**Hand-over note: wafer front end module for a process tool builder**

The customer builds process tools for 200 mm wafers and wants a front end module (EFEM). It is a small clean room, bolted to the tool, that moves wafers between closed SMIF pods and the tool. They expect 60 a year. It is a premium product: reliability comes before price, but they will compare offers.

**Ports**
- Two, 505 mm apart, the right one 395 mm from the right side. Pods are set down at 900 ±10 mm (SEMI E15).
- Pod base 283 × 292 mm (SEMI E19.4). Its door takes three 9 mm pins and a two-pin key, pins 30 mm apart.
- Cassettes have 25 slots at 6.35 mm.

**Tool side**
- Opening 414 × 170 mm, from 830 mm up, its centre 455 mm from the right side, with a gasket land of at least 15 mm.
- Wafers are handed over at 940 mm height, behind the right port, 417 mm beyond the sealing face.
- The tool leaves our lower rear left free for connections.

**Performance**
- 100 wafers an hour, each centred and notch-aligned.
- Placement repeats within ±0.15 mm, notch within ±0.3°.
- ISO Class 3 air at the wafer.
- A power cut must not drop a wafer.
- Emergency-off at both front ends, linked with the tool's.

**Site**
- Clean room, 20 to 25 °C, wiped with isopropanol.
- Body at most 2.0 m wide and 2.5 m high; 1.65 m deep with the operator's console parked. At most 1,000 kg, rolled into place.
- 220 V single phase, 25 A; compressed air; house vacuum.
- The tool blocks the rear, so service is from the front, ends or top. An 80 kg technician must be able to step inside.

**Our means**
Machining, sheet metal, welding, assembly and wiring in house. Regular suppliers do castings, extrusions, mouldings, forgings, coating, ceramics, circuit boards and catalogue automation parts.

## Design

**What the brief fixes**

The tool's place lies 1,352 mm behind the front skin if the chamber is 930 deep and its sealing flange 5 thick. A wafer cycle may take 3,600 / 100 = 36 s. Between two wafers in a cassette there is 6.35 − 0.725 = 5.6 mm. The structural loads are one technician's shoe on the floor (about 800 N) and a robot that must stay true while it travels.

**One robot for two ports and a tool**

1. **One robot on a traverse.** A fixed robot midway between the ports would enter each cassette askew by atan(252.5 / 782) = 18°, unless it had another driven wrist axis. With two fixed robots, the left one would stand √(505² + 782²) = 931 mm from the tool's place, and would need a transfer station. One robot that travels 505 mm enters both cassettes square. At 800 mm/s the travel takes about 0.6 s plus ramps.

2. **Axis halfway.** I put the pod's centre 212 mm in front of the skin. The robot's axis at y = 570 then has the same 782 mm reach to pod and tool.

3. **The robot hangs beside its rails.** Its body is 580 mm deep below the flange. Standing on the saddle, whose top is 248 mm up, it could pick no lower than 248 + 580 + 140 = 968 mm, above the tool's 940. Hung in a milled 6061 cradle, it starts at 895 and lifts 340. The price is an overhang of 278 mm: an estimated 43 kg × 9.81 × 0.278 = 117 N m, or about 470 N on each of four size 15 blocks, before the shares of the weight itself, the cradle and the stretched arm.

4. **Traverse drive.** A 16 × 16 ball screw and a 1.27 N m servo give about 450 N. The bed is steel, 1,000 × 184 × 25. An aluminium bed would grow 840 × 5 × 11·10⁻⁶ = 0.05 mm more than its rails over 5 K. Limit sensors act 5 mm past each port, and shock absorbers stand behind them.

**Getting into a 6.35 mm slot**

5. **Two equal links of 185 mm, coupled by belts.** Ratios of 2:1 and 1:2 (90/45 and 26/52 teeth) keep the fork on a radial line with one motor. Motors at elbow and wrist would add mass and particle sources at wafer height. Two toothed idlers inside each belt tension it and trim the fork's heading.

6. **Alumina fork, 2.4 mm thick.** It leaves (5.6 − 2.4) / 2 = 1.6 mm above and below, less the sag of arm and fork, still to be worked out. Aluminium has about a fifth of alumina's stiffness and would sag more. A 0.5 mm backing closes the vacuum channel. Three 10 mm cups at 60 kPa hold 3 × 78.5 × 0.06 = 14 N on a wafer that weighs 0.5 N. Latching valves keep the grip without power.

**Opening a pod without moving the wafers**

7. **The cover rises; the cassette stays.** Lowering the cassette by the same 240 mm would need the robot 240 lower, and its base, now at 175, would lie below the floor. So a milled plate lifts the cover on two rails, with a 10 × 4 screw and a braked 50 W servo. Shroud and shutter rise with it: the shroud walls the cassette in on three sides, and the shutter frees the window to the chamber.

8. **Mapping during the lift.** A through-beam under the plate passes all 25 slots as it rises, so the robot spends no time on it. A second beam, 15 mm below the plate, stops the closing port before it meets a protruding wafer.

9. **Hold-downs with stops in the plate.** Each finger's set screw swings in a pocket of the plate. The walls stop it, and the roof takes a pull on the cover.

10. **Guarding.** Two switches under the cover's rim must both close before the lift gets torque. A port that is neither shut nor covered stops the robot.

**Keeping the taught places**

11. **Welded S235 frame, wall 4 mm.** A bolted profile frame could slip at its joints after machining. Here the traverse's pads, port seats and aligner's shelf are milled in one setting after welding. Ports and aligner each sit on two 8 mm pins, one in a hole and one in a slot, and come back to their taught places. This needs a large milling machine and a stress relief.

12. **Aligner with its own centring stages.** The robot could correct the offset itself, but every pick would then differ from the taught one. The aligner's two stages move ±5 mm instead. Its 76 mm antistatic PEEK chuck passes between the fork's tines, which are 115 apart.

**Clean air, and a person inside**

13. **One standard 1,175 × 575 ULPA unit.** At 0.45 m/s its 1,135 × 535 opening passes 0.607 × 0.45 × 3,600 = 980 m³/h, down through a slotted floor with a damper. It covers only 36% of the plan. A second unit of this size doesn't fit into the plan of 1,800 × 930.

14. **Floor of 3 mm stainless steel** on beams and flat bearers, with no free span over 190 mm. Its slots lie along the span, where 28 of every 48 mm carry; across it, only 10 mm would be left between their ends. The damper slides forward to shut those beneath it; the slots left of x = 545 stay open. Only the slots under the traverse's bed, where nobody steps, lie across.

15. **Service with the tool docked.** A 740 × 1,422 door in the left end, a removable lower right panel for the traverse motor, and a roof lid for the filter.

16. **Stopping.** Emergency-off brakes the drives, then cuts torque and the mains of drives and fan. The service door does the same but leaves the guarded fan running. The console hangs on the left, clear of the ports.

**How each family is made, at 60 machines a year**

So few pieces don't repay moulds, and castings would still need milling on the same faces.
- Frame: box tube sawn, drilled in jigs, welded, stress-relieved, milled, coated.
- Skins, doors, cabinet: DC01 sheet, mostly laser-cut, folded and coated; the hatches' louvres and the lid's slots are punched.
- Floor, trays, shrouds: 304, punched (the floor) or laser-cut, folded, passivated.
- Port plates, cradle, links, stages: 6061 plate, milled from one or two faces, with edge holes made in jigs, anodised; port plate, shutter, head and uprights are painted black.
- Column and hubs: 6061, turned. Pivot posts and pod pins: 303, turned.
- Fork: machined green, fired, lapped. Chuck: turned.
- Bought: motors, screws, rails, bearings, belts, filter, fan, robot controller, switchgear, sensors, console, locks, feet and castors.

**Order of assembly**

1. Weld and machine the frame; press in the pins; fit feet and castors.
2. Fit floor, front skins, ioniser and electrical panel; bolt on the cabinet.
3. Build each port on its pedestal, roll it up, raise it on its feet to the pins, and bolt it from inside.
4. Fit traverse and cradle; lower the robot in; set the aligner on its pins.
5. Fit air panel, service door, side panels and ceiling, then filter unit and hood.
6. Wire and plumb; close roof and rear; hang the console.
7. Test earthing and interlocks, teach the stations, count particles.

**Check against the brief**

The change required below before release is not yet in the model: it still has the standard filter with its fan, ceiling, hood, roof and lid.

- Width 2.0 m: met for the body, 1,818 mm over the hatch louvres; the console stands out 762 mm to the left.
- Height 2.5 m: met, 2,218 mm over the lid handles.
- Depth 1.65 m: met, 1,455 mm from the screen's plugs to the mains gland, console parked.
- Mass 1,000 kg: met by estimate; the parts as drawn come to about 880 kg, without the larger filter and fan required below. Add these up before release, and weigh the first one. Ten castors carry it.
- Port pitch, place and height: met, 505, 395 and 900 mm.
- Pod: the seat is 284 × 293, so a nominal base fits with 0.5 mm a side. The three 9 mm pins and the key's 30 mm are as given; their places and the base's tolerance are still to be held against the standard. The 25 slots span 24 × 6.35 = 152 mm. The plate's underside rises to 228 mm above the seat, so the lowest slot may lie 76 mm up, less the sensors: to be checked on a pod.
- Tool: met; opening as given, land 18 mm, reach 782 mm, height 940 mm within the lift's 895 to 1,235. The wafer has 47 mm to the opening's nearer side. All connections enter low at the rear left.
- 100 wafers an hour: to be tested; estimate 120.
- ±0.15 mm and ±0.3°: to be tested. At full reach the wrist stands 360 mm out of a possible 370, so the arm is nearly straight there. Belt stretch, bearing play and heat (0.04 mm in the links over 5 K) must be summed at the wafer.
- ISO Class 3: not met as drawn, and the main risk; to be tested. The filter's outlet ends 127 mm behind the front skin and at x = 1,447. Both open cassettes, the front of a wafer on the aligner (y = 73), the edge of a wafer in front of the right port (x = 1,505) and the way into the tool lie outside it. Before release, a filter of special size must reach from the front top rail to the rear one and past x = 1,505, at the price of a stronger fan and a new ceiling, hood front, roof and lid: the roof's opening is only 700 mm deep. How its air sweeps the cassettes, the aligner and the way into the tool has to be worked out.
- Power cut: the grip holds while house vacuum lasts, and the lift is braked. Turn, reach and traverse have no brakes, so how far they run on must be calculated, and a cut at full speed is to be tested. Ask the customer whether the vacuum outlasts a cut; if not, a reservoir with a check valve must be added.
- Emergency-off: both buttons and the tool link are provided; function to be tested.
- Supply: met, 2,300 / 220 = 10.5 A of 25 A. The pressures of air and vacuum are still to be agreed.
- Technician: to be tested; estimate 85 MPa in solid sheet and 85 × 48 / 28 = 146 MPa in the slotted field, and 304 yields at about 210. With the slots across the span it would be 85 × 100 / 10 = 850 MPa.
- Service access: provided from front, left, right and top; reaching the right port's bolts, 1.5 m in from the left door, is to be tested; failing that, the upper right panel must open from outside.
- Clean room: the steel bed and rails suit 20 to 25 °C. Isopropanol can craze acrylic, so flap and panes are polycarbonate, which stands wiping with it: to be tested.
- Reliability: not shown; the lives of belts, screws and guides need calculating.
- Cost: not costed.

design.py (build123d, millimetres) builds the pieces and their assembly, and ends with product, the parts list, where each made piece names the folder of its shop programs. Its other words: bodies: what moves as one, the first standing still; joins: how the copies of a body hold; joints: a tree, each at 0 in the pose drawn; stops: copies that meet at the end of a range; loops: pins that close a linkage; couples: gears, screws, belts and cables; followers: pushed along until they touch; cables: drawn only; order: each copy with the way it comes from, and how far; show: about six seconds of the product at work; yearly: how many are made in a year; spec: the ratings, loads, sizes and flows of such a product; turn: leaves its place by turning; drives: what moves each axis; tools: tool points with their payload; harnesses: wires and cables with their ends, holds and runs, cut to length. Part 1 of 12:

FILE: design.py
"""Two-port wafer front end module (EFEM) for 200 mm SMIF pods.

x runs from the left side, y back from the front skin, z up from the floor. Each module (door, pedestal,
load port, carriage, robot, arm link, aligner, fan filter unit, console) has an origin of its own.
"""

import math
from collections import defaultdict
from functools import cache
from itertools import cycle
from typing import NamedTuple

from build123d import *


RIGHT, LEFT, BACK, FRONT, UP, DOWN = (1, 0, 0), (-1, 0, 0), (0, 1, 0), (0, -1, 0), (0, 0, 1), (0, 0, -1)
CUT = Mode.SUBTRACT
CAP, BUTTON, SUNK, GRUB = "ISO4762", "ISO7380", "ISO10642", "ISO4026"


class Screws(NamedTuple):
    """A pattern of like screws. The heads look along `way` and bear on `points`."""

    kind: str
    d: int
    length: int
    way: tuple
    points: list


def grid(xs, ys, zs):
    """Every point with these coordinates; each is a number or several."""
    xs, ys, zs = ([v] if isinstance(v, (int, float)) else v for v in (xs, ys, zs))
    return [(x, y, z) for x in xs for y in ys for z in zs]


def about(size, middle=0):
    """The two ends of a size that is centred on `middle`."""
    return middle - size / 2, middle + size / 2


def inset(span, by):
    return span[0] + by, span[1] - by


def row(count, pitch, middle=0):
    return [middle + (k - (count - 1) / 2) * pitch for k in range(count)]


def polar(radius, angle, centre=(0, 0)):
    return centre[0] + radius * math.cos(math.radians(angle)), centre[1] + radius * math.sin(math.radians(angle))


def ring(count, circle, z, start=45, centre=(0, 0)):
    return [(*polar(circle / 2, start + 360 * k / count, centre), z) for k in range(count)]


# ---------------------------------------------------------------- Sizes: the whole machine
WIDTH, DEPTH, HEIGHT = 1800, 930, 2200
SKIRT_Z, BODY_TOP, HOOD_TOP = 88, 1610, 2180
LOAD_HEIGHT = 900  # SEMI E15 horizontal datum plane
PORT_PITCH, PORT_FROM_RIGHT = 505, 395
PORT_X = (WIDTH - PORT_FROM_RIGHT - PORT_PITCH, WIDTH - PORT_FROM_RIGHT)
ROBOT_Y, REACH, PICK_Z = 570, 782, 895
EMO_Z, EMO_PITCH, EMO_RIGHT_X = 1472, 1598, WIDTH - 70
SKIN, CLINCH_HOLE, STANDOFF_HOLE = 2, 6.4, 7.2
PANEL_T, COLLAR_HIGH = 3, 1.2  # the mounting panels for electrics and air, and their tapped collars

# Thread size: pitch, clearance hole
THREAD = {3: (0.5, 3.4), 4: (0.7, 4.5), 5: (0.8, 5.5), 6: (1, 6.6), 8: (1.25, 9), 10: (1.5, 11), 16: (2, 17.5)}
# Thread size: head diameter, head height, key
HEAD = {
    CAP: {3: (5.5, 3, 2.5), 4: (7, 4, 3), 5: (8.5, 5, 4), 6: (10, 6, 5), 8: (13, 8, 6), 10: (16, 10, 8)},
    BUTTON: {3: (5.7, 1.65, 2), 4: (7.6, 2.2, 2.5), 5: (9.5, 2.75, 3), 6: (10.5, 3.3, 4)},
    SUNK: {3: (6.72, 1.86, 2), 4: (8.96, 2.48, 2.5)},
    GRUB: {3: (3, 0, 1.5), 4: (4, 0, 2)},
}
COUNTERBORE = {3: 6, 4: 8, 5: 9.5, 6: 11, 8: 14, 10: 17.5}
SCREW_NAME = {CAP: "Cap screw", BUTTON: "Button screw", SUNK: "Countersunk screw", GRUB: "Set screw"}

STEEL, SHEET, STAINLESS = "mild steel S235", "steel DC01", "stainless steel 304"
ALUMINIUM, ALUMINIUM_SHEET = "aluminium 6061-T6", "aluminium 5052-H32"
WHITE, GREY, BLACK = "#e6e5e1 paint", "#a9aaad paint", "#2b2b2c paint"
BRUSHED, ANODISED = "stainless steel", "aluminium"

# ---------------------------------------------------------------- Sizes: doors
class Door(NamedTuple):
    """An opening seen from outside, hinged on the left: x from the hinge side, y inward, z up."""

    wide: float
    high: float
    lock_in: float
    lock_z: tuple
    pull: tuple


DOOR_SHEET, DOOR_DEEP, DOOR_GAP, REVEAL = 1.5, 20, 3, 24
PIVOT = (DOOR_GAP + DOOR_DEEP / 2, DOOR_DEEP / 2)  # concealed pin hinges
PIVOT_D, PIVOT_SHOULDER, PIVOT_THREAD = 6, 5, 8
PULL, PULL_DEEP = (48, 98), 22
LOCK_HOLE, LOCK_FLATS, LOCK_CAM = 22, 20, 40
KEEPER = (30, 3, 40)
CAM_Z = about(3, -DOOR_DEEP - KEEPER[1] - 1.6)
CAM_SCREW = Screws(BUTTON, 5, 8, DOWN, [(0, 0, CAM_Z[0])])

# ---------------------------------------------------------------- Sizes: frame, feet and skins
TUBE, WIDE_TUBE, TUBE_RADIUS = 50, 100, 5
TUBE_WALL = 4  # one diameter of the screws that are tapped into it
FRAME_Y, FRAME_Z = (30, 870), (SKIRT_Z, BODY_TOP)
ROOM_Y, ROOM_Z = inset(FRAME_Y, TUBE), inset(FRAME_Z, TUBE)
FRONT_Y, REAR_Y = (FRAME_Y[0], ROOM_Y[0]), (ROOM_Y[1], FRAME_Y[1])
LOW_Z, TOP_Z, WAIST_Z = (SKIRT_Z, ROOM_Z[0]), (ROOM_Z[1], BODY_TOP), (700, 750)
LEFT_X, RIGHT_X, SPAN_X = (0, WIDE_TUBE), (WIDTH - WIDE_TUBE, WIDTH), (WIDE_TUBE, WIDTH - WIDE_TUBE)
MID_POST_X, REAR_POST_X = (550, 650), (400, 450)
SILL_Z, LINTEL_Z, SHELF_RAIL_Z = (620, 670), (1360, 1460), (680, 730)
SHELF_X, SHELF_Y, SHELF_Z = (210, 546), (38, 262), (SHELF_RAIL_Z[1], SHELF_RAIL_Z[1] + 10)
ALIGNER_AT = (428, 173, SHELF_Z[1])
BED_X, BED_Y = about(1000, sum(PORT_X) / 2), about(184, 292)
BEAM_X = (252, *row(3, 440, sum(BED_X) / 2))
PAD_WIDE, PAD_HOLES, PAD_Z = 80, 164, (ROOM_Z[0], ROOM_Z[0] + 15)
FOOT_PLATE_X, FOOT_PLATE_Y, FOOT_PLATE_T = (-60, 70), (-25, 200), 15  # about the foot; as thick as an M16 nut
FOOT_X, FOOT_Y, FOOT_D = (60, WIDTH - 60), inset(FRAME_Y, TUBE / 2), 108
FOOT_PLATE_Z = SKIRT_Z - FOOT_PLATE_T
CASTOR_AT, CASTOR_HIGH = (-22, 135), FOOT_PLATE_Z  # from the foot; all ten castors roll in one plane
CASTOR_STEM, WELD_NUT_HOLE = (12, 14), 15
BOSS_D, FRONT_BOSS, REAR_BOSS = 20, 27, DEPTH - FRAME_Y[1] - SKIN
BOSS_HOLE, BOSS_SEAT_Y, BOSS_LEAD_IN = BOSS_D + 2, ROOM_Y[0] - TUBE_WALL, 2  # bosses that reach into the front tubes
CABINET_WIDE, SKIN_SEAM_X, PORT_TOP = 600, 1591, 1405
PORT_WINDOW, PORT_WINDOW_Z = 280, (895, 1140)
# Each station is bolted to seats on the frame, which are milled in one setting with the traverse's pads, and finds its place on two pins
PORT_SEAT, PORT_SEAT_EDGE, PORT_SEAT_Z = (260, 80), 15, (700, 1320)
DATUM_PIN, DATUM_PIN_OUT, PEDESTAL_PLAY = (8, 16), 7, 8
PORT_PINS, ALIGNER_PINS = grid(0, 0, PORT_SEAT_Z), grid((-175, 85), -8, 0)
CABLE_HOLE, PORT_CABLE_Z = 50, 300
STRAP_HOLES, STRAP_HOLE_D = grid((1760, 1780), 0, 1020), 9  # for wrist-strap earth plugs
SIDE_DEEP, SIDE_GAP = 25, 1.5
SIDE_COVER_Y, SIDE_COVER_Z, COVER_T, COVER_LAP = (345, 795), (845, 1012), 5, 18
SIDE_RECESS_Y, SIDE_RECESS_Z = (250, 650), (280, 560)
SLIT_X, SLIT_Z = (1138, 1552), (830, 1000)  # opening to the process tool
REAR_SEAM_Z = sum(WAIST_Z) / 2
FLOOR_X, FLOOR_Y, FLOOR_T, FLOOR_RIM = (TUBE + 2, WIDTH - TUBE - 2), inset(ROOM_Y, 2), 3, 18
BEARER, BEARER_X = (8, 40), (70, 492, 924, 1356)  # at the door and between the beams, so that the floor bears a technician
LIGHT_SHEET = 1.5  # damper, cable trays and traverse cover
FLOOR_SLOT, FLOOR_SLOT_X, FLOOR_SLOT_Y = (90, 20), row(15, 100, WIDTH / 2), row(6, 48, 550)  # along the span: 28 of every 48 mm carry
BED_SLOT_X = [x for a, b in zip(BEAM_X[1:], BEAM_X[2:]) for x in row(6, 48, (a + b) / 2)]  # they draw the traverse's dust down; under its bed nobody steps on them
DAMPER_X, DAMPER_Y = (545, WIDTH - 110), (408, 725)  # it slides forward, short of the bed's pads
FFU_AT, FFU_SIZE, FFU_LAP = (880, 395, BODY_TOP + SKIN), (1175, 575), 20
FFU_SEAT_RIM, FFU_CLAMP_PITCH, FFU_CLAMP_T = 25, 300, 3
SERVICE_DOOR = Door(ROOM_Y[1] - ROOM_Y[0], ROOM_Z[1] - ROOM_Z[0], 58, (150, 1020), (600, 800))
SERVICE_DOOR_AT = Pos(0, ROOM_Y[1], ROOM_Z[0]) * Rot(0, 0, -90)
INLET_X, INLET_Z, INLET_D = (140, 190), 260, 16  # compressed air and vacuum
MAINS_X, MAINS_D = 460, 25
TOOL_SOCKET_AT, HOST_SOCKET_AT = grid((505, 550), DEPTH, INLET_Z)  # interlock with the process tool, and host data
SOCKET_HOLE = 20

RIGHT_SKIN_SCREWS = Screws(CAP, 6, 12, BACK, grid(1725, ROOM_Y[0], (180, 850, 1530)) + grid(1630, ROOM_Y[0], (sum(SILL_Z) / 2, 1378)))
HEADER_SCREWS = Screws(CAP, 6, 12, BACK, grid((720, 1520), ROOM_Y[0], (1436, BODY_TOP - 25)))
PORT_WALL_SCREWS = Screws(CAP, 6, 12, BACK, grid(625, ROOM_Y[0], (180, 1378)) + grid((1152, 1562), ROOM_Y[0], (sum(SILL_Z) / 2, 1378)))
PEDESTAL_SCREWS = Screws(CAP, 5, 10, BACK, grid(about(340), SKIN, about(280, 358)))
PORT_SCREWS = Screws(CAP, 6, 30, BACK, grid(about(220), FRAME_Y[0] - 8, PORT_SEAT_Z))
CABINET_SCREWS = Screws(CAP, 6, 12, BACK, grid((30, CABINET_WIDE - 30), ROOM_Y[0], (220, 850, 1480)))
CABINET_BACK_SCREWS = Screws(BUTTON, 4, 8, FRONT, grid((75, 525), FRAME_Y[0] - SKIN, (SKIRT_Z + 25, sum(SHELF_RAIL_Z) / 2, BODY_TOP - 25)))
REAR_LEFT_SCREWS = Screws(BUTTON, 6, 16, BACK, grid((50, 425), DEPTH, (200, 850, 1500)))
REAR_UPPER_SCREWS = Screws(BUTTON, 6, 16, BACK, grid((680, 1200), DEPTH, BODY_TOP - 25) + grid(1750, DEPTH, (800, 1500)))
REAR_LOWER_SCREWS = Screws(BUTTON, 6, 16, BACK, grid((680, 1200), DEPTH, SKIRT_Z + 25) + grid(1750, DEPTH, (200, 650)))
REAR_SEAM_SCREWS = Screws(BUTTON, 6, 16, BACK, grid((680, 1200), DEPTH, about(56, REAR_SEAM_Z)))
SIDE_FIX_X, SIDE_FIX_Y = WIDTH - 16, about(280, sum(ROOM_Y) / 2)
SIDE_SCREWS = [Screws(BUTTON, 4, 8, way, grid(SIDE_FIX_X, y, (870, 1440))) for way, y in zip((BACK, FRONT), inset(ROOM_Y, SKIN))]
SIDE_FOOT_SCREWS, SIDE_PINS = Screws(CAP, 5, 60, DOWN, grid(SIDE_FIX_X, SIDE_FIX_Y, SKIRT_Z)), grid(SIDE_FIX_X, inset(ROOM_Y, 100), WAIST_Z[0])
SIDE_COVER_SCREWS = Screws(BUTTON, 3, 6, LEFT, grid(WIDTH - SKIN, inset(SIDE_COVER_Y, 40), inset(SIDE_COVER_Z, COVER_LAP / 2)))
FLOOR_SCREWS = Screws(BUTTON, 4, 8, UP, grid(BEAM_X, 96, ROOM_Z[0] + FLOOR_T))
DAMPER_SCREWS = Screws(BUTTON, 4, 10, UP, grid(BEAM_X[1:], DAMPER_Y[1] - 30, ROOM_Z[0] + FLOOR_T + LIGHT_SHEET))
CEILING_SCREWS = Screws(CAP, 4, 10, UP, grid(row(3, 480, WIDTH / 2), FOOT_Y[1], BODY_TOP + SKIN))
HOOD_SCREWS = Screws(CAP, 4, 10, UP, grid(row(4, 480, WIDTH / 2), FOOT_Y[0], BODY_TOP + 2 * SKIN)
                     + grid((36, WIDTH - 36), inset(ROOM_Y, 25), BODY_TOP + 2 * SKIN))
FFU_CLAMPS = [Rot(0, 0, turn) * Pos(along, size / 2 + 0.1, 0) for turn, size, count in (
    (0, FFU_SIZE[1], 4), (180, FFU_SIZE[1], 4), (90, FFU_SIZE[0], 2), (270, FFU_SIZE[0], 2)) for along in row(count, FFU_CLAMP_PITCH)]
FFU_SCREWS = Screws(BUTTON, 5, 8, UP, [(0, 20, FFU_CLAMP_T)])
ALIGNER_SCREWS = Screws(CAP, 6, 20, DOWN, grid((-175, 85), (-60, 45), SHELF_Z[0] - SHELF_Z[1]))
IONISER_X, IONISER_Y, IONISER_Z = (660, 1690), about(30, 112), (1385, 1445)
IONISER_SCREWS = Screws(BUTTON, 4, 8, BACK, grid((850, 1420), ROOM_Y[0] + 3, 1372))
AIR_PANEL_X, AIR_PANEL_Y, AIR_PANEL_Z = (65, 740), ROOM_Y[1] - PANEL_T, (300, 720)  # on the rear frame, out of the doorway
AIR_PANEL_SCREWS = Screws(BUTTON, 4, 8, FRONT, [(x, AIR_PANEL_Y, z) for x, z in ((80, 320), (80, 700), (425, 320), (700, 700))])
# Air parts stand on the panel at (x, z)
AIR_ROWS, VACUUM_Z = {"AIR": 650, "CHUCK": 520, "FORK": 400}, 460
REGULATOR_X, VALVE_X, SWITCH_X, AIR_PORT_UP, AIR_PORT_OUT = 310, 490, 610, 36, 22
AIR_PARTS = {"Air regulator": [(REGULATOR_X, AIR_ROWS["AIR"])], "Vacuum regulator": [(REGULATOR_X, VACUUM_Z)],
             "Solenoid valve": [(VALVE_X, z) for z in AIR_ROWS.values()], "Pressure switch": [(SWITCH_X, z) for z in AIR_ROWS.values()]}
AIR_TIES = grid((VALVE_X + SWITCH_X) / 2, AIR_PANEL_Y, [z + 10 for z in AIR_ROWS.values()])
HOSE_TIES = {name: (x, AIR_PANEL_Y, z) for name, x, z in (("Air", INLET_X[0], 480), ("Vacuum", INLET_X[1], 360), ("Chuck", 698, 420), ("Ioniser", 720, 480))}
RETURN_TIES = {name: (x, AIR_PANEL_Y, z) for name, x, z in (("Chuck", 610, 340), ("Ioniser", 630, 320))}  # on their way back to the cross tray
AIR_PART_SCREWS = Screws(BUTTON, 4, 6, UP, grid(about(54), 0, 2))
REDUCER = (12, 16)  # its stem and its socket
INTERLOCK_WIDE, INTERLOCK_SUNK, INTERLOCK_GAP = 26, 12, 4  # the gap to its actuator on the shut door
INTERLOCK_Y, INTERLOCK_Z, ACTUATOR_PAD = about(22, ROOM_Y[0] + 19), about(84, 1350), 8  # the faces of switch and actuator
INTERLOCK_SCREWS = Screws(CAP, 4, 25, BACK, grid(DOOR_DEEP + INTERLOCK_GAP + INTERLOCK_WIDE / 2, INTERLOCK_Y[1] - INTERLOCK_SUNK, inset(INTERLOCK_Z, 12)))
ACTUATOR_SCREWS = Screws(CAP, 4, 10, RIGHT, grid(DOOR_SHEET + ACTUATOR_PAD + 4, sum(INTERLOCK_Y) / 2, inset(INTERLOCK_Z, 12)))

# ---------------------------------------------------------------- Sizes: fan filter unit, hood and light tower
FFU_GASKET, FILTER_HIGH, PLENUM_HIGH, PLENUM_T = 4, 66, 140, 2
FFU_GASKET_FREE, FFU_GASKET_IN = 6, (3, 13)  # closed-cell EPDM sponge, squeezed by a third; its edges inside the filter's
FILTER_Z = (FFU_GASKET, FFU_GASKET + FILTER_HIGH)
PLENUM_Z = (FILTER_Z[1] + FFU_GASKET, FILTER_Z[1] + FFU_GASKET + PLENUM_HIGH)
FAN_D, FAN_INLET, FAN_BLADES, FAN_Z = 280, 190, 7, PLENUM_Z[0] + 32
FAN_BRIDGE, FAN_BRIDGE_RIM = (110, FFU_SIZE[1] - 2 * FFU_LAP), 25
INLET_CIRCLE, GUARD_WIRE, GUARD_PITCH = FAN_INLET + 60, 2, 10
PREFILTER, PREFILTER_Z, FFU_CLAMP_WIDE = (380, 22), PLENUM_Z[1] + 60, 40
HOOD_Z = (BODY_TOP + SKIN, HOOD_TOP - SKIN)
HOOD_FOOT, HOOD_LIP, ROOF_SEAL = (70, 46), 30, 5
ROOF_SEAL_WIDE, ROOF_SEAL_FREE = 12, 7  # soft foam, which the weight of roof and lid squeezes by 2
HATCH_Y, HATCH_Z = (132, 772), (1666, 2150)
HATCH = Door(HATCH_Z[1] - HATCH_Z[0], HATCH_Y[1] - HATCH_Y[0], 44, (128, 512), (362, 320))  # hinged along its lower edge
HATCH_AT = (Pos(WIDTH, HATCH_Y[1], HATCH_Z[0]) * Rot(0, 0, 90) * Rot(0, -90, 0), Pos(0, HATCH_Y[0], HATCH_Z[0]) * Rot(0, 0, -90) * Rot(0, -90, 0))
STAY_LUG, STAY_EYE, STAY_X, STAY_Z = (24, 3, 20), (8, 14), 400, 40
LOUVRE, LOUVRE_ROWS, LOUVRE_COLUMNS = (70, 18, 9), row(5, 50, 160), row(4, 130, HATCH.high / 2)
LID_X, LID_Y, LID_HIGH = (40, WIDTH - 40), (60, 840), HEIGHT - HOOD_TOP
LID_SLOT, LID_SLOT_X, LID_SLOT_Y = (16, 190), row(31, 46, WIDTH / 2), row(3, 215, sum(LID_Y) / 2)  # air intake
HANDLE_X, HANDLE_PITCH, HANDLE_HIGH = (78, WIDTH - 78), 120, 18
TOWER_AT, TOWER_D, TOWER_HIGH, TOWER_LENS_Z = (52, -30, 1630), 50, 292, (200, 232, 264)

FAN_SCREWS = Screws(BUTTON, 4, 8, DOWN, ring(4, 58, FAN_Z - SKIN))
FAN_BRIDGE_SCREWS = [Screws(BUTTON, 5, 8, way, grid(about(60), way[1] * (FAN_BRIDGE[1] / 2 + PLENUM_T), FAN_Z - 15)) for way in (FRONT, BACK)]
INLET_RING_SCREWS = Screws(BUTTON, 5, 8, UP, ring(4, INLET_CIRCLE, PLENUM_Z[1] + 1 + GUARD_WIRE))
PREFILTER_SCREWS = Screws(CAP, 5, 30, UP, grid(0, about(PREFILTER[0] - 20), PREFILTER_Z + PREFILTER[1]))
ROOF_SCREWS = Screws(BUTTON, 5, 8, UP, grid((20, WIDTH - 20), inset(ROOM_Y, 25), HOOD_TOP))
LID_SCREWS = Screws(BUTTON, 5, 8, UP, grid(about(1000, WIDTH / 2), inset(LID_Y, 20), HOOD_TOP + LID_HIGH))
HANDLE_SCREWS = Screws(BUTTON, 4, 8, DOWN, grid(0, about(HANDLE_PITCH), -SKIN))
TOWER_SCREWS = Screws(BUTTON, 4, 8, BACK, grid(0, SKIN - TOWER_AT[1], (20, 60)))

# ---------------------------------------------------------------- Sizes: electrical cabinet
CABINET_Y, CABINET_FLOOR, CABINET_SEAM = (-338, FRAME_Y[0] - SKIN), 132, 575
STILE, CABINET_RAIL, CABINET_FLANGE = 25, 25, 45  # the stiles are wide enough for the gooseneck punch
UPPER_DOOR_AT = Pos(STILE, CABINET_Y[0], CABINET_SEAM + CABINET_RAIL)
LOWER_DOOR_AT = Pos(STILE, CABINET_Y[0], CABINET_FLOOR + CABINET_RAIL)
UPPER_DOOR = Door(CABINET_WIDE - 2 * STILE, BODY_TOP - CABINET_SEAM - 2 * CABINET_RAIL, 53, (84, 874), (427, 480))
LOWER_DOOR = Door(CABINET_WIDE - 2 * STILE, CABINET_SEAM - CABINET_FLOOR - 2 * CABINET_RAIL, 53, (98, 290), (427, 194))
DOOR_EMO = (EMO_RIGHT_X - EMO_PITCH - STILE, 0, EMO_Z - CABINET_SEAM - CABINET_RAIL)
GAUGE_AT, GAUGE_HOLE = (DOOR_EMO[0], 0, DOOR_EMO[2] - 90), 60
ISOLATOR_AT, ISOLATOR_PLATE, ISOLATOR_HOLE = (UPPER_DOOR.pull[0], 0, 332), 104, 40
FLAP_X, FLAP_Z, FLAP_T = (62, 160), (367, 727), 5
FLAP_HINGE_AT, FLAP_LOCK_AT = grid(FLAP_X[0] - 1, 0, inset(FLAP_Z, 57)), (FLAP_X[1] - 20, 0, sum(FLAP_Z) / 2)
FLAP_WELL_X, FLAP_WELL_Z, FLAP_WELL_DEEP = (FLAP_X[0] + 3, FLAP_X[1] - 7), inset(FLAP_Z, 12), 40
FLAP_BUTTON_Z = row(4, 60, sum(FLAP_Z) / 2)  # on, off, reset, teach
VENT_AT, VENT, VENT_HOLE, VENT_SLATS = (106, 0, 288), 158, 124, 11
CASTOR_BOX, CASTOR_BOX_T, BIG_CASTOR_HIGH = 100, 3, 96
CASTOR_BOX_AT = grid((75, CABINET_WIDE - 75), CABINET_Y[0] + 54, BIG_CASTOR_HIGH)
BOSS_CLEARANCE = BOSS_D + 8  # in the back, for a boss and its weld
DECK_HOLE = (420, (-130, -30))  # cables and cooling air
BACKPLATE_X, BACKPLATE_Z, BACKPLATE_Y = (52, 548), (660, 1595), CABINET_Y[1] - FRONT_BOSS - PANEL_T
DIN_Z, DUCT_X, DUCT_Z = (1450, 1190), (60, 500), (1570, 1330, 1050, 690)
DUCT, DUCT_SLOT, DUCT_PITCH = (40, 80), 14, 20
RISER_X, RISER_Z = DUCT_X[1] + DUCT[0] / 2, (DUCT_Z[-1] - DUCT[0] / 2, DUCT_Z[0] + DUCT[0] / 2)
DIN_PARTS = {"Circuit breaker": [(x, 0) for x in row(4, 36, 135)], "Contactor": [(280, 0), (330, 0), (230, 0)],
             "Safety relay": [(380, 0)], "Safety expansion": [(415, 0)],
             "Mains filter": [(460, 0)], "Power supply": [(110, 1)], "Traverse drive": [(200, 1)], "Terminal strip": [(364.5, 1)]}
COMPUTER_AT, IO_BOARD_AT, IO_BOARD = (130, BACKPLATE_Y, 880), (295, BACKPLATE_Y, 870), (140, 200)
BOARD_T, BOARD_LIFT, BOARD_HOLE = 1.6, 10, 3.2
CONTROLLER_SHELF, SHELF_KEY_HOLE = (500, 220, CABINET_RAIL + 1), 14  # a little above the sill; holes in the floor reach its screws
CONTROLLER, CONTROLLER_AT = (390, 275, 380), (250, -128, CABINET_FLOOR + CONTROLLER_SHELF[2])
CONSOLE_AT = (0, -252, 0)
CONSOLE_SOCKET, DOUBLER_T, OUTLET_Y, OUTLET_Z = (0, CONSOLE_AT[1], 880), 6, (-220, -60), row(8, 14, 1490)

FLAP_CAM_Z = about(2, -DOOR_SHEET - 1.1)
FLAP_CAM_SCREW = Screws(BUTTON, 3, 6, DOWN, [(0, 0, FLAP_CAM_Z[0])])
ISOLATOR_SCREWS = Screws(BUTTON, 4, 6, BACK, grid(about(80), DOOR_SHEET, about(80)))
HINGE_DOOR_SCREWS = Screws(BUTTON, 4, 6, BACK, grid(-12, DOOR_SHEET, about(32)))
HINGE_FLAP_SCREWS = Screws(BUTTON, 4, 10, BACK, grid(12, 0, about(32)))
BACKPLATE_SCREWS = Screws(BUTTON, 6, 12, FRONT, grid((BACKPLATE_X[0] + 10, DUCT_X[1] - 10), BACKPLATE_Y, (780, 1368)))
DIN_SCREWS = Screws(BUTTON, 4, 6, FRONT, grid(about(420), -1, 0))
DUCT_SCREWS = Screws(BUTTON, 4, 6, FRONT, grid(inset(DUCT_X, 20), BACKPLATE_Y - 2, DUCT_Z) + grid(RISER_X, BACKPLATE_Y - 2, inset(RISER_Z, 150)))
BREAKER_SCREWS = Screws(BUTTON, 4, 8, FRONT, grid(0, -4, about(146)))
COMPUTER_SCREWS = Screws(BUTTON, 4, 6, FRONT, grid(about(70), -2, about(256)))
IO_BOARD_SCREWS = Screws(BUTTON, 3, 16, UP, grid(about(IO_BOARD[0] - 10), about(IO_BOARD[1] - 10), BOARD_T))
CONTROLLER_SCREWS = Screws(BUTTON, 5, 8, DOWN, grid(about(340), about(180), -SKIN))
CONSOLE_SCREWS = Screws(CAP, 6, 20, LEFT, grid(-12, about(40), (795, 968)))

# ---------------------------------------------------------------- Sizes: console, as (x, z) in its middle plane
SWING_X, PAN_X, LIFT_ARM_WIDE = -50, -270, 64
ARM_FOOT, ARM_HEAD, TIE_SHIFT = (-85, 902), (-217, 1186), (-10, -34)
COLUMN_FOOT, COLUMN_LEAN, COLUMN_SECTION, COLUMN_LONG = (-374, 1058), 16, (46, 98), 385
TRAY_PIVOT, TRAY_X, TRAY_WIDE = (-495, 1026), (-762, -520), 456
SCREEN_PIVOT, SCREEN_X, SCREEN_Z, SCREEN_WIDE = (-338, 1414), (-380, -365), (1290, 1538), 446

VESA_SCREWS = Screws(BUTTON, 4, 8, RIGHT, grid(SCREEN_X[1] + 3, about(100), about(100, SCREEN_PIVOT[1])))  # VESA 100

# ---------------------------------------------------------------- Sizes: guides, bearings and motors
class Guide(NamedTuple):
    """A profile rail along x, its foot on z = 0."""

    rail: tuple  # wide, high
    block: tuple  # long, wide, top
    holes: int  # square pattern on the block
    d: int
    depth: int


MINI, HEAVY = Guide((12, 8), (45, 27, 13), 20, 3, 3.5), Guide((15, 15), (61, 34, 28), 26, 4, 5)  # MGN12H, HGH15CA
BLOCK_CAP = 7  # the plastic end of a guide block
BEARINGS = {"708": (8, 12.3, 22, 7), "6000": (10, 15.1, 26, 8), "7001": (12, 17.1, 28, 8), "6802": (15, 17.9, 24, 5)}  # bore, race, outside, width
BEARING_CAPS, BEARING_CAP_T = {"708": (34, 18.5), "7001": (38, 24)}, 3  # on the screws' angular contact pairs: square, bore
CAP_NIP = 0.3  # a pair stands so far out of its seat, 0.06 with the narrowest rings: the cap bears on the rings alone
SEAT_FREE = 0.01  # play of a floating outer ring in its G7 seat, on the diameter
PILOT_PLAY, PILOT_HIGH = 0.03, 3  # of a centring spigot
DOWEL, SMALL_DOWEL, DOWEL_FIT, RAIL_DOWEL_OUT = (4, 10), (2.5, 8), 0.02, 3  # a dowel's holes are so much under (pressed) and over (slip)
TIGHT = 0.01  # interference of a press fit, on the radius; on the diameter of an m5 journal
SMALL_TIGHT = 0.008  # that of a k5 journal of 8, on the diameter
SEAT_TIGHT = 0.01  # that of an outer ring in its M7 seat, on the diameter
SCREW_D, JOURNAL_D, TAIL_D, SUPPORT_T = 16, 12, 10, 22  # the two 16 mm ball screws
NUT_D, NUT_FLANGE, NUT_LONG = 28, (48, 40, 10), 42  # DIN 69051
SERVO_PILOT, SERVO_CIRCLE, SERVO_SHAFT = 50, 70, (14, 30)  # 60 mm frame
SENSOR_BARREL, SENSOR_NUT, COVER_BARREL = (8, 40), (13, 4), (4, 26)
PULLEY_GROOVE = {3: (1.3, 2), 5: (2.2, 3)}  # HTD pitch: deep, wide
BELT_BACK = 0.4  # of the pitch
NUT_SCREWS = Screws(CAP, 5, 20, DOWN, ring(4, 38, -NUT_FLANGE[2]))


def rail_screws(guide, count, pitch):
    return Screws(CAP, guide.d, 8 if guide is MINI else 16, UP, grid(row(count, pitch), 0, 3.5 if guide is MINI else 9.7))


def rail_dowels(guide, count, pitch, at):
    """The datum pins that the master rail at this place is pushed against."""
    return [(at * Pos(x, -(guide.rail[0] + DOWEL[0]) / 2, 0)).position for x in row(count, pitch)]


def cap_screws(size):
    """They hold a bearing cap under a housing whose face is z = 0."""
    square = about(BEARING_CAPS[size][0] - 12)
    return Screws(SUNK, 3, 10, DOWN, grid(square, square, -BEARING_CAP_T))


def block_screws(guide, grip):
    """The screws of one block, through `grip` of the piece that it carries."""
    length = max(n for n in (6, 8, 10, 12, 16, 20, 25) if n <= grip + guide.depth - 0.5)
    return Screws(CAP, guide.d, length, UP, grid(about(guide.holes), about(guide.holes), guide.block[2] + grip))


# ---------------------------------------------------------------- Sizes: pedestal and load port, about the port's centre line
PEDESTAL_X, PEDESTAL_Y, PEDESTAL_Z = about(404), (-425, 0), (SKIRT_Z, 628)
PEDESTAL_SEAM, PEDESTAL_CORNER, PEDESTAL_FLANGE, PEDESTAL_PLATE = PEDESTAL_Y[0] + 30, 8, 50, 4
PEDESTAL_DOOR = Door(294, 437, 62, (57, 374), (162, 220))
PEDESTAL_DOOR_AT = Pos(-PEDESTAL_DOOR.wide / 2, PEDESTAL_Y[0], 136)
SIGHT_X, SIGHT_Z, SIGHT_LAP = about(100, PEDESTAL_DOOR.wide / 2), (81, 130), 10
PEDESTAL_FOOT_X, PEDESTAL_FOOT_Y = about(232), -384
PORT_WIDE, PORT_FRONT, PORT_SHEET, STRIP, DECK_Z = 364, -422, 1.5, 28, (882, 885)
PORT_HALF = PORT_WIDE / 2 - PORT_SHEET
PORT_FACE_T, PORT_BACK_T, PORT_BASE_Z = 3, 8, (PEDESTAL_Z[1], PEDESTAL_Z[1] + 12)
PORT_INSIDE = PORT_FRONT + PORT_FACE_T
CORNER_POST, UPRIGHT_X, UPRIGHT_Y, PORT_HEAD_Z = (40, 15), (152, PORT_HALF), (-72, -60), (PORT_TOP - 24, PORT_TOP - SKIN)
FASCIA_Y, FASCIA_Z, SHUTTER_X, SHUTTER_Y, SHUTTER_TOP = -40, 1154, about(2 * UPRIGHT_X[0] - 2), (-54, -46), 1158
POD_Y, POD = ROBOT_Y - REACH, (283, 292)  # the base of a 200 mm SMIF pod (SEMI E19.4), to its nominal size
PORT_DOOR, PORT_DOOR_GAP, POD_LEAD_IN = (260, 270), 1.5, 2
PLATE_X, PLATE_Y, PLATE_Z = about(314), (-372, -33), (888, 910)
PORT_STROKE, PORT_LEAD = 240, 4
SHROUD_Y, SHROUD_Z, SHROUD_T, SHROUD_TAB = (PLATE_Y[0] + 1, -78), (PORT_BASE_Z[1] + 4, PLATE_Z[0]), 1, (22, 30)
PORT_RAIL_X, PORT_RAIL_LONG, PORT_RAIL_Z, PORT_BLOCK_Z = about(332), 410, 1042, (860, 984)
SLIDER_WIDE, SLIDER_Y, SLIDER_Z = 27, (PLATE_Y[1], -PORT_BACK_T - MINI.block[2]), (836, 1008)
STOP_POST_D = 12
PORT_STOP_Z = (SLIDER_Z[0] - STOP_POST_D / 2, SLIDER_Z[1] + PORT_STROKE + STOP_POST_D / 2)  # on the driven side
PORT_SCREW_AT, PORT_TRACK, PORT_MOUNT_Z, PORT_SUPPORT_Z = (159, -44), (10, 360), (746, 758), (798, 814)
PORT_BRACKET_X, PORT_BRACKET_Y = (138, 180), (-66, -PORT_BACK_T)
POD_PINS = [(0, POD_Y + 104, LOAD_HEIGHT), *grid(about(200), POD_Y - 70, LOAD_HEIGHT)]
POD_GUIDES, POD_GUIDE_D, POD_GUIDE_HEAD = grid(about(256), about(POD[1] + 15, POD_Y), PLATE_Z[1]), 6, 8
KEY_D, KEY_PINS, KEY_DEEP, KEY_TURN = 44, 30, 6, 86
KEY_SHAFT_D, KEY_SHAFT_OUT, KEY_FLAT = 6, 8, 2.5
CLAW_X, CLAW_D, CLAW_FINGER, CLAW_TURN = about(POD[0] + 16), 9, (18, 5), 90
CLAW_SHAFT_D, CLAW_SHAFT_OUT, CLAW_FLAT, CLAW_PIN_Z = 3, 9, 1, 3.5
PORT_BUTTONS, PORT_LAMP = grid(about(140), -394, DECK_Z[1]), (0, -394, DECK_Z[1])
POD_SENSOR_AT, LEDGE_X = (55, POD_Y + 55, LOAD_HEIGHT - 0.5), about(POD[0] - 9)
COVER_SENSORS = [(x, y, LOAD_HEIGHT - 0.5) for x, y in zip(LEDGE_X, about(-80, POD_Y))]  # one in each side ledge
# Limit switches at both ends of the left slider's way, as the place of each plunger's tip and the way that it looks
PORT_SWITCH, PORT_PLUNGER = (22, 24, 30), 6
PORT_SWITCHES = [((PORT_RAIL_X[0], sum(SLIDER_Y) / 2, z), way) for z, way in ((SLIDER_Z[0] - 0.1, UP), (SLIDER_Z[1] + PORT_STROKE + 0.1, DOWN))]
SWITCH_LEAD_X = -PORT_WINDOW / 2 - 6
# The protrusion beam crosses the cassette's mouth so far under the plate that it leads the closing edge; the lift stops in 3
BEAM_SENSOR_X, BEAM_SENSOR_Y, BEAM_DROP = inset(PLATE_X, 10), POD_Y + 105, 15
MAPPER, MAPPER_X, MAPPER_APART = (26, 10, 6), 40, PORT_DOOR[1] + 16  # emitter and receiver, through the cassette from back to mouth
TAG_READER, TAG_READER_AT, RATING_PLATE = (22, 56, 24), (PLATE_X[1] + 13, -122, DECK_Z[1]), ((-265, -171), (840, 883))
PORT_BOARD, PORT_BOARD_AT = (140, 100), Pos(0, POD_Y - 30, PORT_BASE_Z[1] + BOARD_LIFT)
PORT_CABLE_AT, BUTTON_WAY = (0, -60), (60, about(76, SHROUD_Y[0] + 4))  # the buttons' wires dive under the shroud
LEAD_WELL = 7.5  # under the tag reader
BAFFLE_X, BAFFLE_GAP, SERVO_SOCKET = PORT_BRACKET_X[0] - 2, 3, (PORT_SCREW_AT[0] - 20, PORT_SCREW_AT[1], 662)

PORT_FOOT_SCREWS = Screws(CAP, 6, 12, DOWN, grid(about(250), (-300, -90), PEDESTAL_Z[1] - PEDESTAL_PLATE))
PORT_BASE_SCREWS = Screws(CAP, 4, 12, BACK, grid(row(4, 100), -4.5, sum(PORT_BASE_Z) / 2))
PORT_HEAD_SCREWS = Screws(CAP, 4, 12, BACK, grid(about(280), -4.5, sum(PORT_HEAD_Z) / 2))
PORT_MOUNT_SCREWS = Screws(CAP, 4, 12, BACK, grid(inset(PORT_BRACKET_X, 8), -4.5, sum(PORT_MOUNT_Z) / 2))
PORT_SUPPORT_SCREWS = Screws(CAP, 4, 12, BACK, grid(inset(PORT_BRACKET_X, 8), -4.5, sum(PORT_SUPPORT_Z) / 2))
PORT_MOTOR_SCREWS = Screws(CAP, 4, 16, DOWN, ring(2, 46, -6))
PORT_NUT_SCREWS = Screws(CAP, 3, 12, DOWN, grid(about(28), 0, -6))
PORT_RAIL_SCREWS, PORT_BLOCK_SCREWS = rail_screws(MINI, 5, 100), block_screws(MINI, SLIDER_Y[1] - SLIDER_Y[0] - 3)
SLIDER_SCREWS = Screws(CAP, 4, 12, BACK, grid(6, SLIDER_Y[1] - 6, about(11, sum(PLATE_Z) / 2)))
SHUTTER_SCREWS = Screws(CAP, 4, 30, DOWN, grid(row(3, 110), sum(SHUTTER_Y) / 2, PLATE_Z[0]))
SHROUD_SCREWS = Screws(BUTTON, 3, 6, DOWN, grid(about(288), about(150, POD_Y), PLATE_Z[0] - SHROUD_T))
TABLE_FOOT_SCREWS = Screws(CAP, 5, 16, DOWN, grid(about(170), about(190, POD_Y), PORT_BASE_Z[0] + 6))
TABLE_TOP_SCREWS = Screws(CAP, 5, 16, UP, grid(about(170), about(190, POD_Y), LOAD_HEIGHT - 6))
KEY_MOTOR_SCREWS = Screws(CAP, 3, 10, DOWN, grid(about(56), about(30), -4))
KEY_SCREW = Screws(SUNK, 3, 10, UP, [(0, 0, LOAD_HEIGHT - PLATE_Z[0] - 0.5)])
CLAW_MOTOR_SCREWS = Screws(CAP, 3, 8, DOWN, grid(0, about(24), -2))
CLAW_SET_SCREW = Screws(GRUB, 3, 6, (*polar(1, -CLAW_TURN / 2), 0), [(*polar(CLAW_FLAT + 6, -CLAW_TURN / 2), CLAW_PIN_Z)])
POST_FOOT_SCREWS = Screws(CAP, 5, 16, DOWN, grid(about(2 * PORT_HALF - CORNER_POST[0]), PORT_INSIDE + CORNER_POST[1] / 2, PORT_BASE_Z[0] + 6))
DECK_SCREWS = Screws(SUNK, 3, 10, UP, grid(about(2 * PORT_HALF - CORNER_POST[0]), PORT_INSIDE + CORNER_POST[1] / 2, DECK_Z[1]))
UPRIGHT_FOOT_SCREWS = Screws(BUTTON, 4, 10, DOWN, grid(about(sum(UPRIGHT_X)), sum(UPRIGHT_Y) / 2, DECK_Z[0]))
FASCIA_SCREWS = Screws(BUTTON, 3, 8, UP, grid(about(200), -20, PORT_TOP))
STRIP_SCREWS = Screws(BUTTON, 4, 8, FRONT, grid(about(320), PORT_FRONT, (688, 836)))
PORT_FACE_SCREWS = Screws(BUTTON, 3, 8, FRONT, grid(about(294), PORT_FRONT, (688, 836)) + [(0, PORT_FRONT, sum(PORT_BASE_Z) / 2 + 1)])
PORT_SIDE_SPOTS = [*grid(0, -PORT_BACK_T / 2, (670, 852, 900, 1130, 1358)), *grid(0, (-340, -120), sum(PORT_BASE_Z) / 2),
                   (0, -36, sum(PORT_HEAD_Z) / 2), *grid(0, sum(UPRIGHT_Y) / 2, (1180, 1385))]
PORT_SIDE_SCREWS = [Screws(BUTTON, 3, 8, (side, 0, 0), [(side * PORT_WIDE / 2, y, z) for _, y, z in PORT_SIDE_SPOTS]) for side in (1, -1)]
PORT_BOARD_SCREWS = Screws(BUTTON, 3, 16, UP, grid(about(PORT_BOARD[0] - 10), about(PORT_BOARD[1] - 10), BOARD_T))
TAG_READER_SCREWS = Screws(BUTTON, 3, 8, DOWN, grid(0, about(40), DECK_Z[0] - DECK_Z[1]))
PORT_SWITCH_SCREWS = Screws(CAP, 3, 30, FRONT, [p for (x, _, z), way in PORT_SWITCHES
                                                for p in grid(about(12, x), -PORT_BACK_T - PORT_SWITCH[1], z - way[2] * (PORT_PLUNGER + 10))])
MAPPER_SCREWS = Screws(CAP, 3, 12, DOWN, grid(about(MAPPER[0] - 8), 0, -MAPPER[2]))

# ---------------------------------------------------------------- Sizes: traverse
TRAVERSE_Y, TRAVERSE_LEAD, BED_Z = sum(BED_Y) / 2, 16, (PAD_Z[1], PAD_Z[1] + 25)
TRAVERSE_RAIL_Y, TRAVERSE_RAIL_LONG, TRAVERSE_BLOCK_X = about(124, TRAVERSE_Y), 840, about(178)
TRAVERSE_SCREW_Z, BUFFER_LONG = BED_Z[1] + 22, 10
# Past each port the limit sensor switches at LIMIT_PAST; the drive stops from full speed in 17 more, short of the shock absorber
LIMIT_PAST, OVERTRAVEL = 5, 25
ABSORBER, ABSORBER_OUT, ABSORBER_AT = (14, 60), 15, (TRAVERSE_Y + 42.5, TRAVERSE_SCREW_Z + 11)
SADDLE_X, SADDLE_Z, SADDLE_RIB = about(240), (BED_Z[1] + HEAVY.block[2], BED_Z[1] + HEAVY.block[2] + 20), (24, 22)
NUT_BRACKET_X, SUPPORT_WIDE, SUPPORT_TOP = (SADDLE_X[0] - 28, SADDLE_X[0]), 106, SADDLE_Z[1] + 4
NUT_SEAT_X = NUT_BRACKET_X[0] + NUT_FLANGE[2] + HEAD[CAP][NUT_SCREWS.d][1] + 1  # the nut and its screws lie behind the face that strikes the absorber
HEAD_SUPPORT_X = about(SUPPORT_T, PORT_X[1] + SADDLE_X[1] + OVERTRAVEL + ABSORBER_OUT + SUPPORT_T / 2)
TAIL_SUPPORT_X = about(SUPPORT_T, PORT_X[0] + NUT_BRACKET_X[0] - OVERTRAVEL - ABSORBER_OUT - SUPPORT_T / 2)
MOTOR_MOUNT_X, MOTOR_MOUNT_WIDE, TRAVERSE_COVER = (HEAD_SUPPORT_X[1] + 50, HEAD_SUPPORT_X[1] + 62), 118, (130, 13)
CRADLE_X, CRADLE_T, CRADLE_Z, YOKE_Z = about(300), 12, SADDLE_Z[1] + SADDLE_RIB[1], (737, 755)
YOKE_X, YOKE_Y, WEB_Y = about(320), (324, ROBOT_Y + 185), 340

# ---------------------------------------------------------------- Sizes: robot, about its column
ROBOT_PLACE, TURN_RANGE = Pos(PORT_X[1], ROBOT_Y, 0), (-125, 215)
ROBOT_BODY, ROBOT_CHAMFER, ROBOT_COVER = 265, 45, 1.5
FLANGE, FLANGE_CHAMFER, FLANGE_CIRCLE, FLANGE_Z = 300, 30, 350, (YOKE_Z[1], YOKE_Z[1] + 10)
ROBOT_BASE_Z = (FLANGE_Z[0] - 580, FLANGE_Z[0] - 568)
WALL_X, SPINE_Y, REAR_WALL_Y = about(170), (-131, -116), (121, 131)
LIFT_STROKE, LIFT_LEAD, LIFT_SCREW_AT = 340, 5, (-97, 0)
LIFT_RAIL_X, LIFT_RAIL_LONG, LIFT_RAIL_Z, LIFT_BLOCK_Z = about(120), 510, 495, (282, 372)
LIFT_TEETH, LIFT_CENTRES, LIFT_BELT_ANGLE, LIFT_BELT_Z = 24, 80, 76, (198, 207)  # HTD 280-5M-9
LIFT_MOTOR_AT, DRIVE_PLATE_Z, MOTOR_SEAT_Z = polar(LIFT_CENTRES, LIFT_BELT_ANGLE, LIFT_SCREW_AT), (222, 222 + SUPPORT_T), 230
TAKE_UP, NUT_RING = (-3, 1), (82, 6)  # the lift motor slides so far along its belt
CARRIAGE_X, CARRIAGE_Y = about(160), (SPINE_Y[1] + HEAVY.block[2], SPINE_Y[1] + HEAVY.block[2] + 12)
CARRIAGE_Z, TURN_SHELF_Z, TURN_SHELF_EDGE = (250, FLANGE_Z[0] - BUFFER_LONG - LIFT_STROKE), (306, 324), 75
TURN_MOTOR_D, COLUMN_D, COLUMN_WALL, COLUMN_Z = 110, 128, 3, (400, 783)
COLUMN_FOOT_T, COLUMN_HEAD_T, REACH_MOTOR, HOLLOW = 12, 16, (75, 60), 13.5
COLUMN_COLLAR, ROTOR_D, TURN_PILOT, REACH_PILOT, SUN_PILOT = 4, 96, 32, 56, 20  # each joint of the column is centred and shouldered
REACH_MOTOR_Z = COLUMN_Z[1] - COLUMN_HEAD_T
HUB_D, HUB_Z, EXHAUST_AT = 50, REACH_MOTOR_Z + 5, (50, 20, ROBOT_BASE_Z[1])
LINK, RADIAL_TRAVEL, FOLD = 185, 360, 120  # FOLD: each link's angle off the fork's line, as drawn
UPPER_ARM_D, UPPER_ARM_Z, FOREARM_D, FOREARM_Z = (128, 84), (786, 826), (84, 76), (828, 870)
LINK_WALL, LINK_FLOOR, LID_T = 8, 5, 3
UPPER_TEETH, FORE_TEETH, UPPER_BELT_Z, FORE_BELT_Z = (90, 45), (26, 52), (801, 810), (843, 852)  # HTD 3M
POST_D, POST_FLANGE, NECK_D, NECK_CIRCLE, SUN_SHAFT_D = 15, (36, 8), 36, 30, 12
POST_BORE, POST_GROOVE = 7, 6
SUN_BUSH_D, POST_FLAT_Z, POST_NUT_Z = 22, FORE_BELT_Z[0] - 7, (FORE_BELT_Z[1] + 1, FORE_BELT_Z[1] + 7)
POST_SHOULDER = POST_NUT_Z[0] - 3  # under its thread's relief
IDLER_TEETH, IDLER_FLANGE, IDLER_X, IDLER_Z = 20, 22, 130, (8.5, 20.5)  # along its link, and above the floor of it
# Each belt is 1.1 longer than its shortest way. A toothed idler inside each strand takes up half of that by pushing it out.
# Their eccentrics, turned alike, tension the belt; turned against each other, they trim the fork by 0.9 degrees each way
IDLER_PUSH, IDLER_THROW = 6.5, 3
POST_TIMING = 180 / FORE_TEETH[0]  # a tooth of the post pulley lies on its set screw's line: the belt then meshes with the fork straight
WRIST_X, WRIST_Y, WRIST_Z = (-55, 93), (-63, 85), (872, 905)
WRIST_SHOULDER, WRIST_RELIEF = WRIST_Z[0] - 0.5, (10.5, 2)  # under the M12 x 1
WAFER_D, WAFER_T, WAFER_X = 200, 0.725, REACH - RADIAL_TRAVEL  # SEMI M1
FORK_LONG, FORK_TIP, FORK_WIDE, FORK_GAP, FORK_ROOT, FORK_T, FORK_BACKING = 250, 44, 150, 115, 60, 2.4, 0.5
FORK_X, FORK_Z = WAFER_X - FORK_LONG, PICK_Z - FORK_T
FORK_PORT, FORK_PADS = (FORK_X + 30, 0), [(WAFER_X - 82, 0), *((WAFER_X + 35, y) for y in about((FORK_WIDE + FORK_GAP) / 2))]
NECK_WIDE, NECK_Z = 42, (879, FORK_Z)

NECK_MOUTH, NECK_BORE = (WRIST_X[1], 0, sum(NECK_Z) / 2), (3.5, FORK_PORT[0] + 3 - WRIST_X[1])
TEE_LONG, TEE_X, TEE_BRANCH = 20, WRIST_X[1] - 15, 8
GRIP_SENSOR_X, GRIP_SENSOR_Y = (TEE_X - 22, TEE_X + 5), (-46, -32)

BED_SCREWS = Screws(CAP, 8, 30, UP, grid(BEAM_X[1:], about(PAD_HOLES, TRAVERSE_Y), BED_Z[1] - 9))
TRAVERSE_RAIL_SCREWS, SADDLE_BLOCK_SCREWS = rail_screws(HEAVY, 7, 120), block_screws(HEAVY, 15.5)
SUPPORT_SCREWS = Screws(CAP, 8, 55, UP, grid((sum(HEAD_SUPPORT_X) / 2, sum(TAIL_SUPPORT_X) / 2), about(56, TRAVERSE_Y), SUPPORT_TOP - 9))
MOTOR_MOUNT_SCREWS = Screws(CAP, 6, 30, DOWN, grid(sum(MOTOR_MOUNT_X) / 2, about(84, TRAVERSE_Y), BED_Z[0] + 7))
SERVO_SCREWS = Screws(CAP, 5, 16, DOWN, ring(4, SERVO_CIRCLE, -6))
NUT_BRACKET_SCREWS = Screws(CAP, 6, 30, LEFT, grid(NUT_BRACKET_X[0] + 10, about(64, TRAVERSE_Y), sum(SADDLE_Z) / 2))
TRAVERSE_COVER_SCREWS = Screws(BUTTON, 4, 8, UP, grid((sum(HEAD_SUPPORT_X) / 2, sum(TAIL_SUPPORT_X) / 2), about(88, TRAVERSE_Y), SUPPORT_TOP + LIGHT_SHEET))
SUPPORT_DOWELS = grid((sum(HEAD_SUPPORT_X) / 2, sum(TAIL_SUPPORT_X) / 2), about(84, TRAVERSE_Y), BED_Z[1])
MOTOR_MOUNT_DOWELS = grid(sum(MOTOR_MOUNT_X) / 2, about(MOTOR_MOUNT_WIDE - 12, TRAVERSE_Y), BED_Z[1])
# Each limit sensor looks from the side at the steel body of the outer front guide block, which runs on past it
LIMIT_SENSOR_GAP, LIMIT_HOLDER = 1, (30, 6)
LIMIT_SENSORS = grid(inset(PORT_X, -TRAVERSE_BLOCK_X[1] - HEAVY.block[0] / 2 + BLOCK_CAP - LIMIT_PAST)[::-1],
                     TRAVERSE_RAIL_Y[0] - HEAVY.block[1] / 2 - LIMIT_SENSOR_GAP, BED_Z[1] + 16)
LIMIT_HOLDER_SCREWS = Screws(CAP, 4, 12, FRONT, grid(about(16), BED_Y[0] - LIMIT_HOLDER[1], BED_Z[1] - 10))
CHEEK_X = inset(CRADLE_X, CRADLE_T / 2)
CRADLE_SCREWS = [Screws(CAP, 8, 25, UP, grid(TRAVERSE_BLOCK_X, y, CRADLE_Z + CRADLE_T)) for y in inset(BED_Y, SADDLE_RIB[0] / 2)]
CHEEK_FOOT_SCREWS = Screws(CAP, 6, 20, DOWN, grid(CHEEK_X, row(3, 76, TRAVERSE_Y), CRADLE_Z + 6.5))
CHEEK_WEB_SCREWS = [Screws(CAP, 6, 25, way, grid(x, WEB_Y, (320, 500, 680))) for x, way in zip(CRADLE_X, (LEFT, RIGHT))]
YOKE_SCREWS = Screws(CAP, 6, 25, UP, grid(CHEEK_X, (380, 540, 700), YOKE_Z[1] - 7))
FLANGE_SCREWS = Screws(CAP, 10, 40, DOWN, ring(4, FLANGE_CIRCLE, YOKE_Z[0]))
WALL_SCREW_Y = (sum(SPINE_Y) / 2, sum(REAR_WALL_Y) / 2)
WALL_FOOT_SCREWS = Screws(CAP, 5, 25, DOWN, grid(row(3, 55), WALL_SCREW_Y, ROBOT_BASE_Z[0]))
WALL_TOP_SCREWS = Screws(CAP, 5, 16, UP, grid(row(3, 55), WALL_SCREW_Y, FLANGE_Z[1] - 5.5))
LIFT_RAIL_SCREWS, CARRIAGE_BLOCK_SCREWS = rail_screws(HEAVY, 5, 120), block_screws(HEAVY, 7.5)
DRIVE_LEG_SCREWS = Screws(CAP, 5, 50, DOWN, [(x, y, ROBOT_BASE_Z[0] + 5) for x, y in ((-120, -32), (-74, -32), (-121, 50), (-36, 108))])
TURN_SHELF_SCREWS = Screws(CAP, 6, 25, FRONT, grid(row(3, 30), CARRIAGE_Y[0], sum(TURN_SHELF_Z) / 2))
TURN_MOTOR_SCREWS = Screws(CAP, 5, 25, DOWN, ring(4, 90, TURN_SHELF_Z[0], 0))
TURN_ROTOR_SCREWS = Screws(CAP, 5, 20, UP, ring(4, 70, COLUMN_Z[0] + COLUMN_FOOT_T))
COLUMN_SCREW_Z = (COLUMN_Z[0] + COLUMN_FOOT_T / 2, COLUMN_Z[1] - (COLUMN_HEAD_T + COLUMN_COLLAR) / 2)
COLUMN_SCREWS = [Screws(SUNK, 4, 10, (*polar(1, a), 0), grid(*polar(COLUMN_D / 2, a), COLUMN_SCREW_Z)) for a in (90, 210, 330)]  # their cones draw the tube onto the collars
REACH_MOTOR_SCREWS = Screws(CAP, 5, 20, UP, ring(4, 88, COLUMN_Z[1] - 6))
SUN_SHAFT_SCREWS = Screws(CAP, 4, 10, DOWN, ring(4, 36, REACH_MOTOR_Z - REACH_MOTOR[1] - 5))
SHOULDER_SCREWS = Screws(CAP, 4, 25, UP, ring(6, 36, UPPER_ARM_Z[0] + LINK_FLOOR, 30))
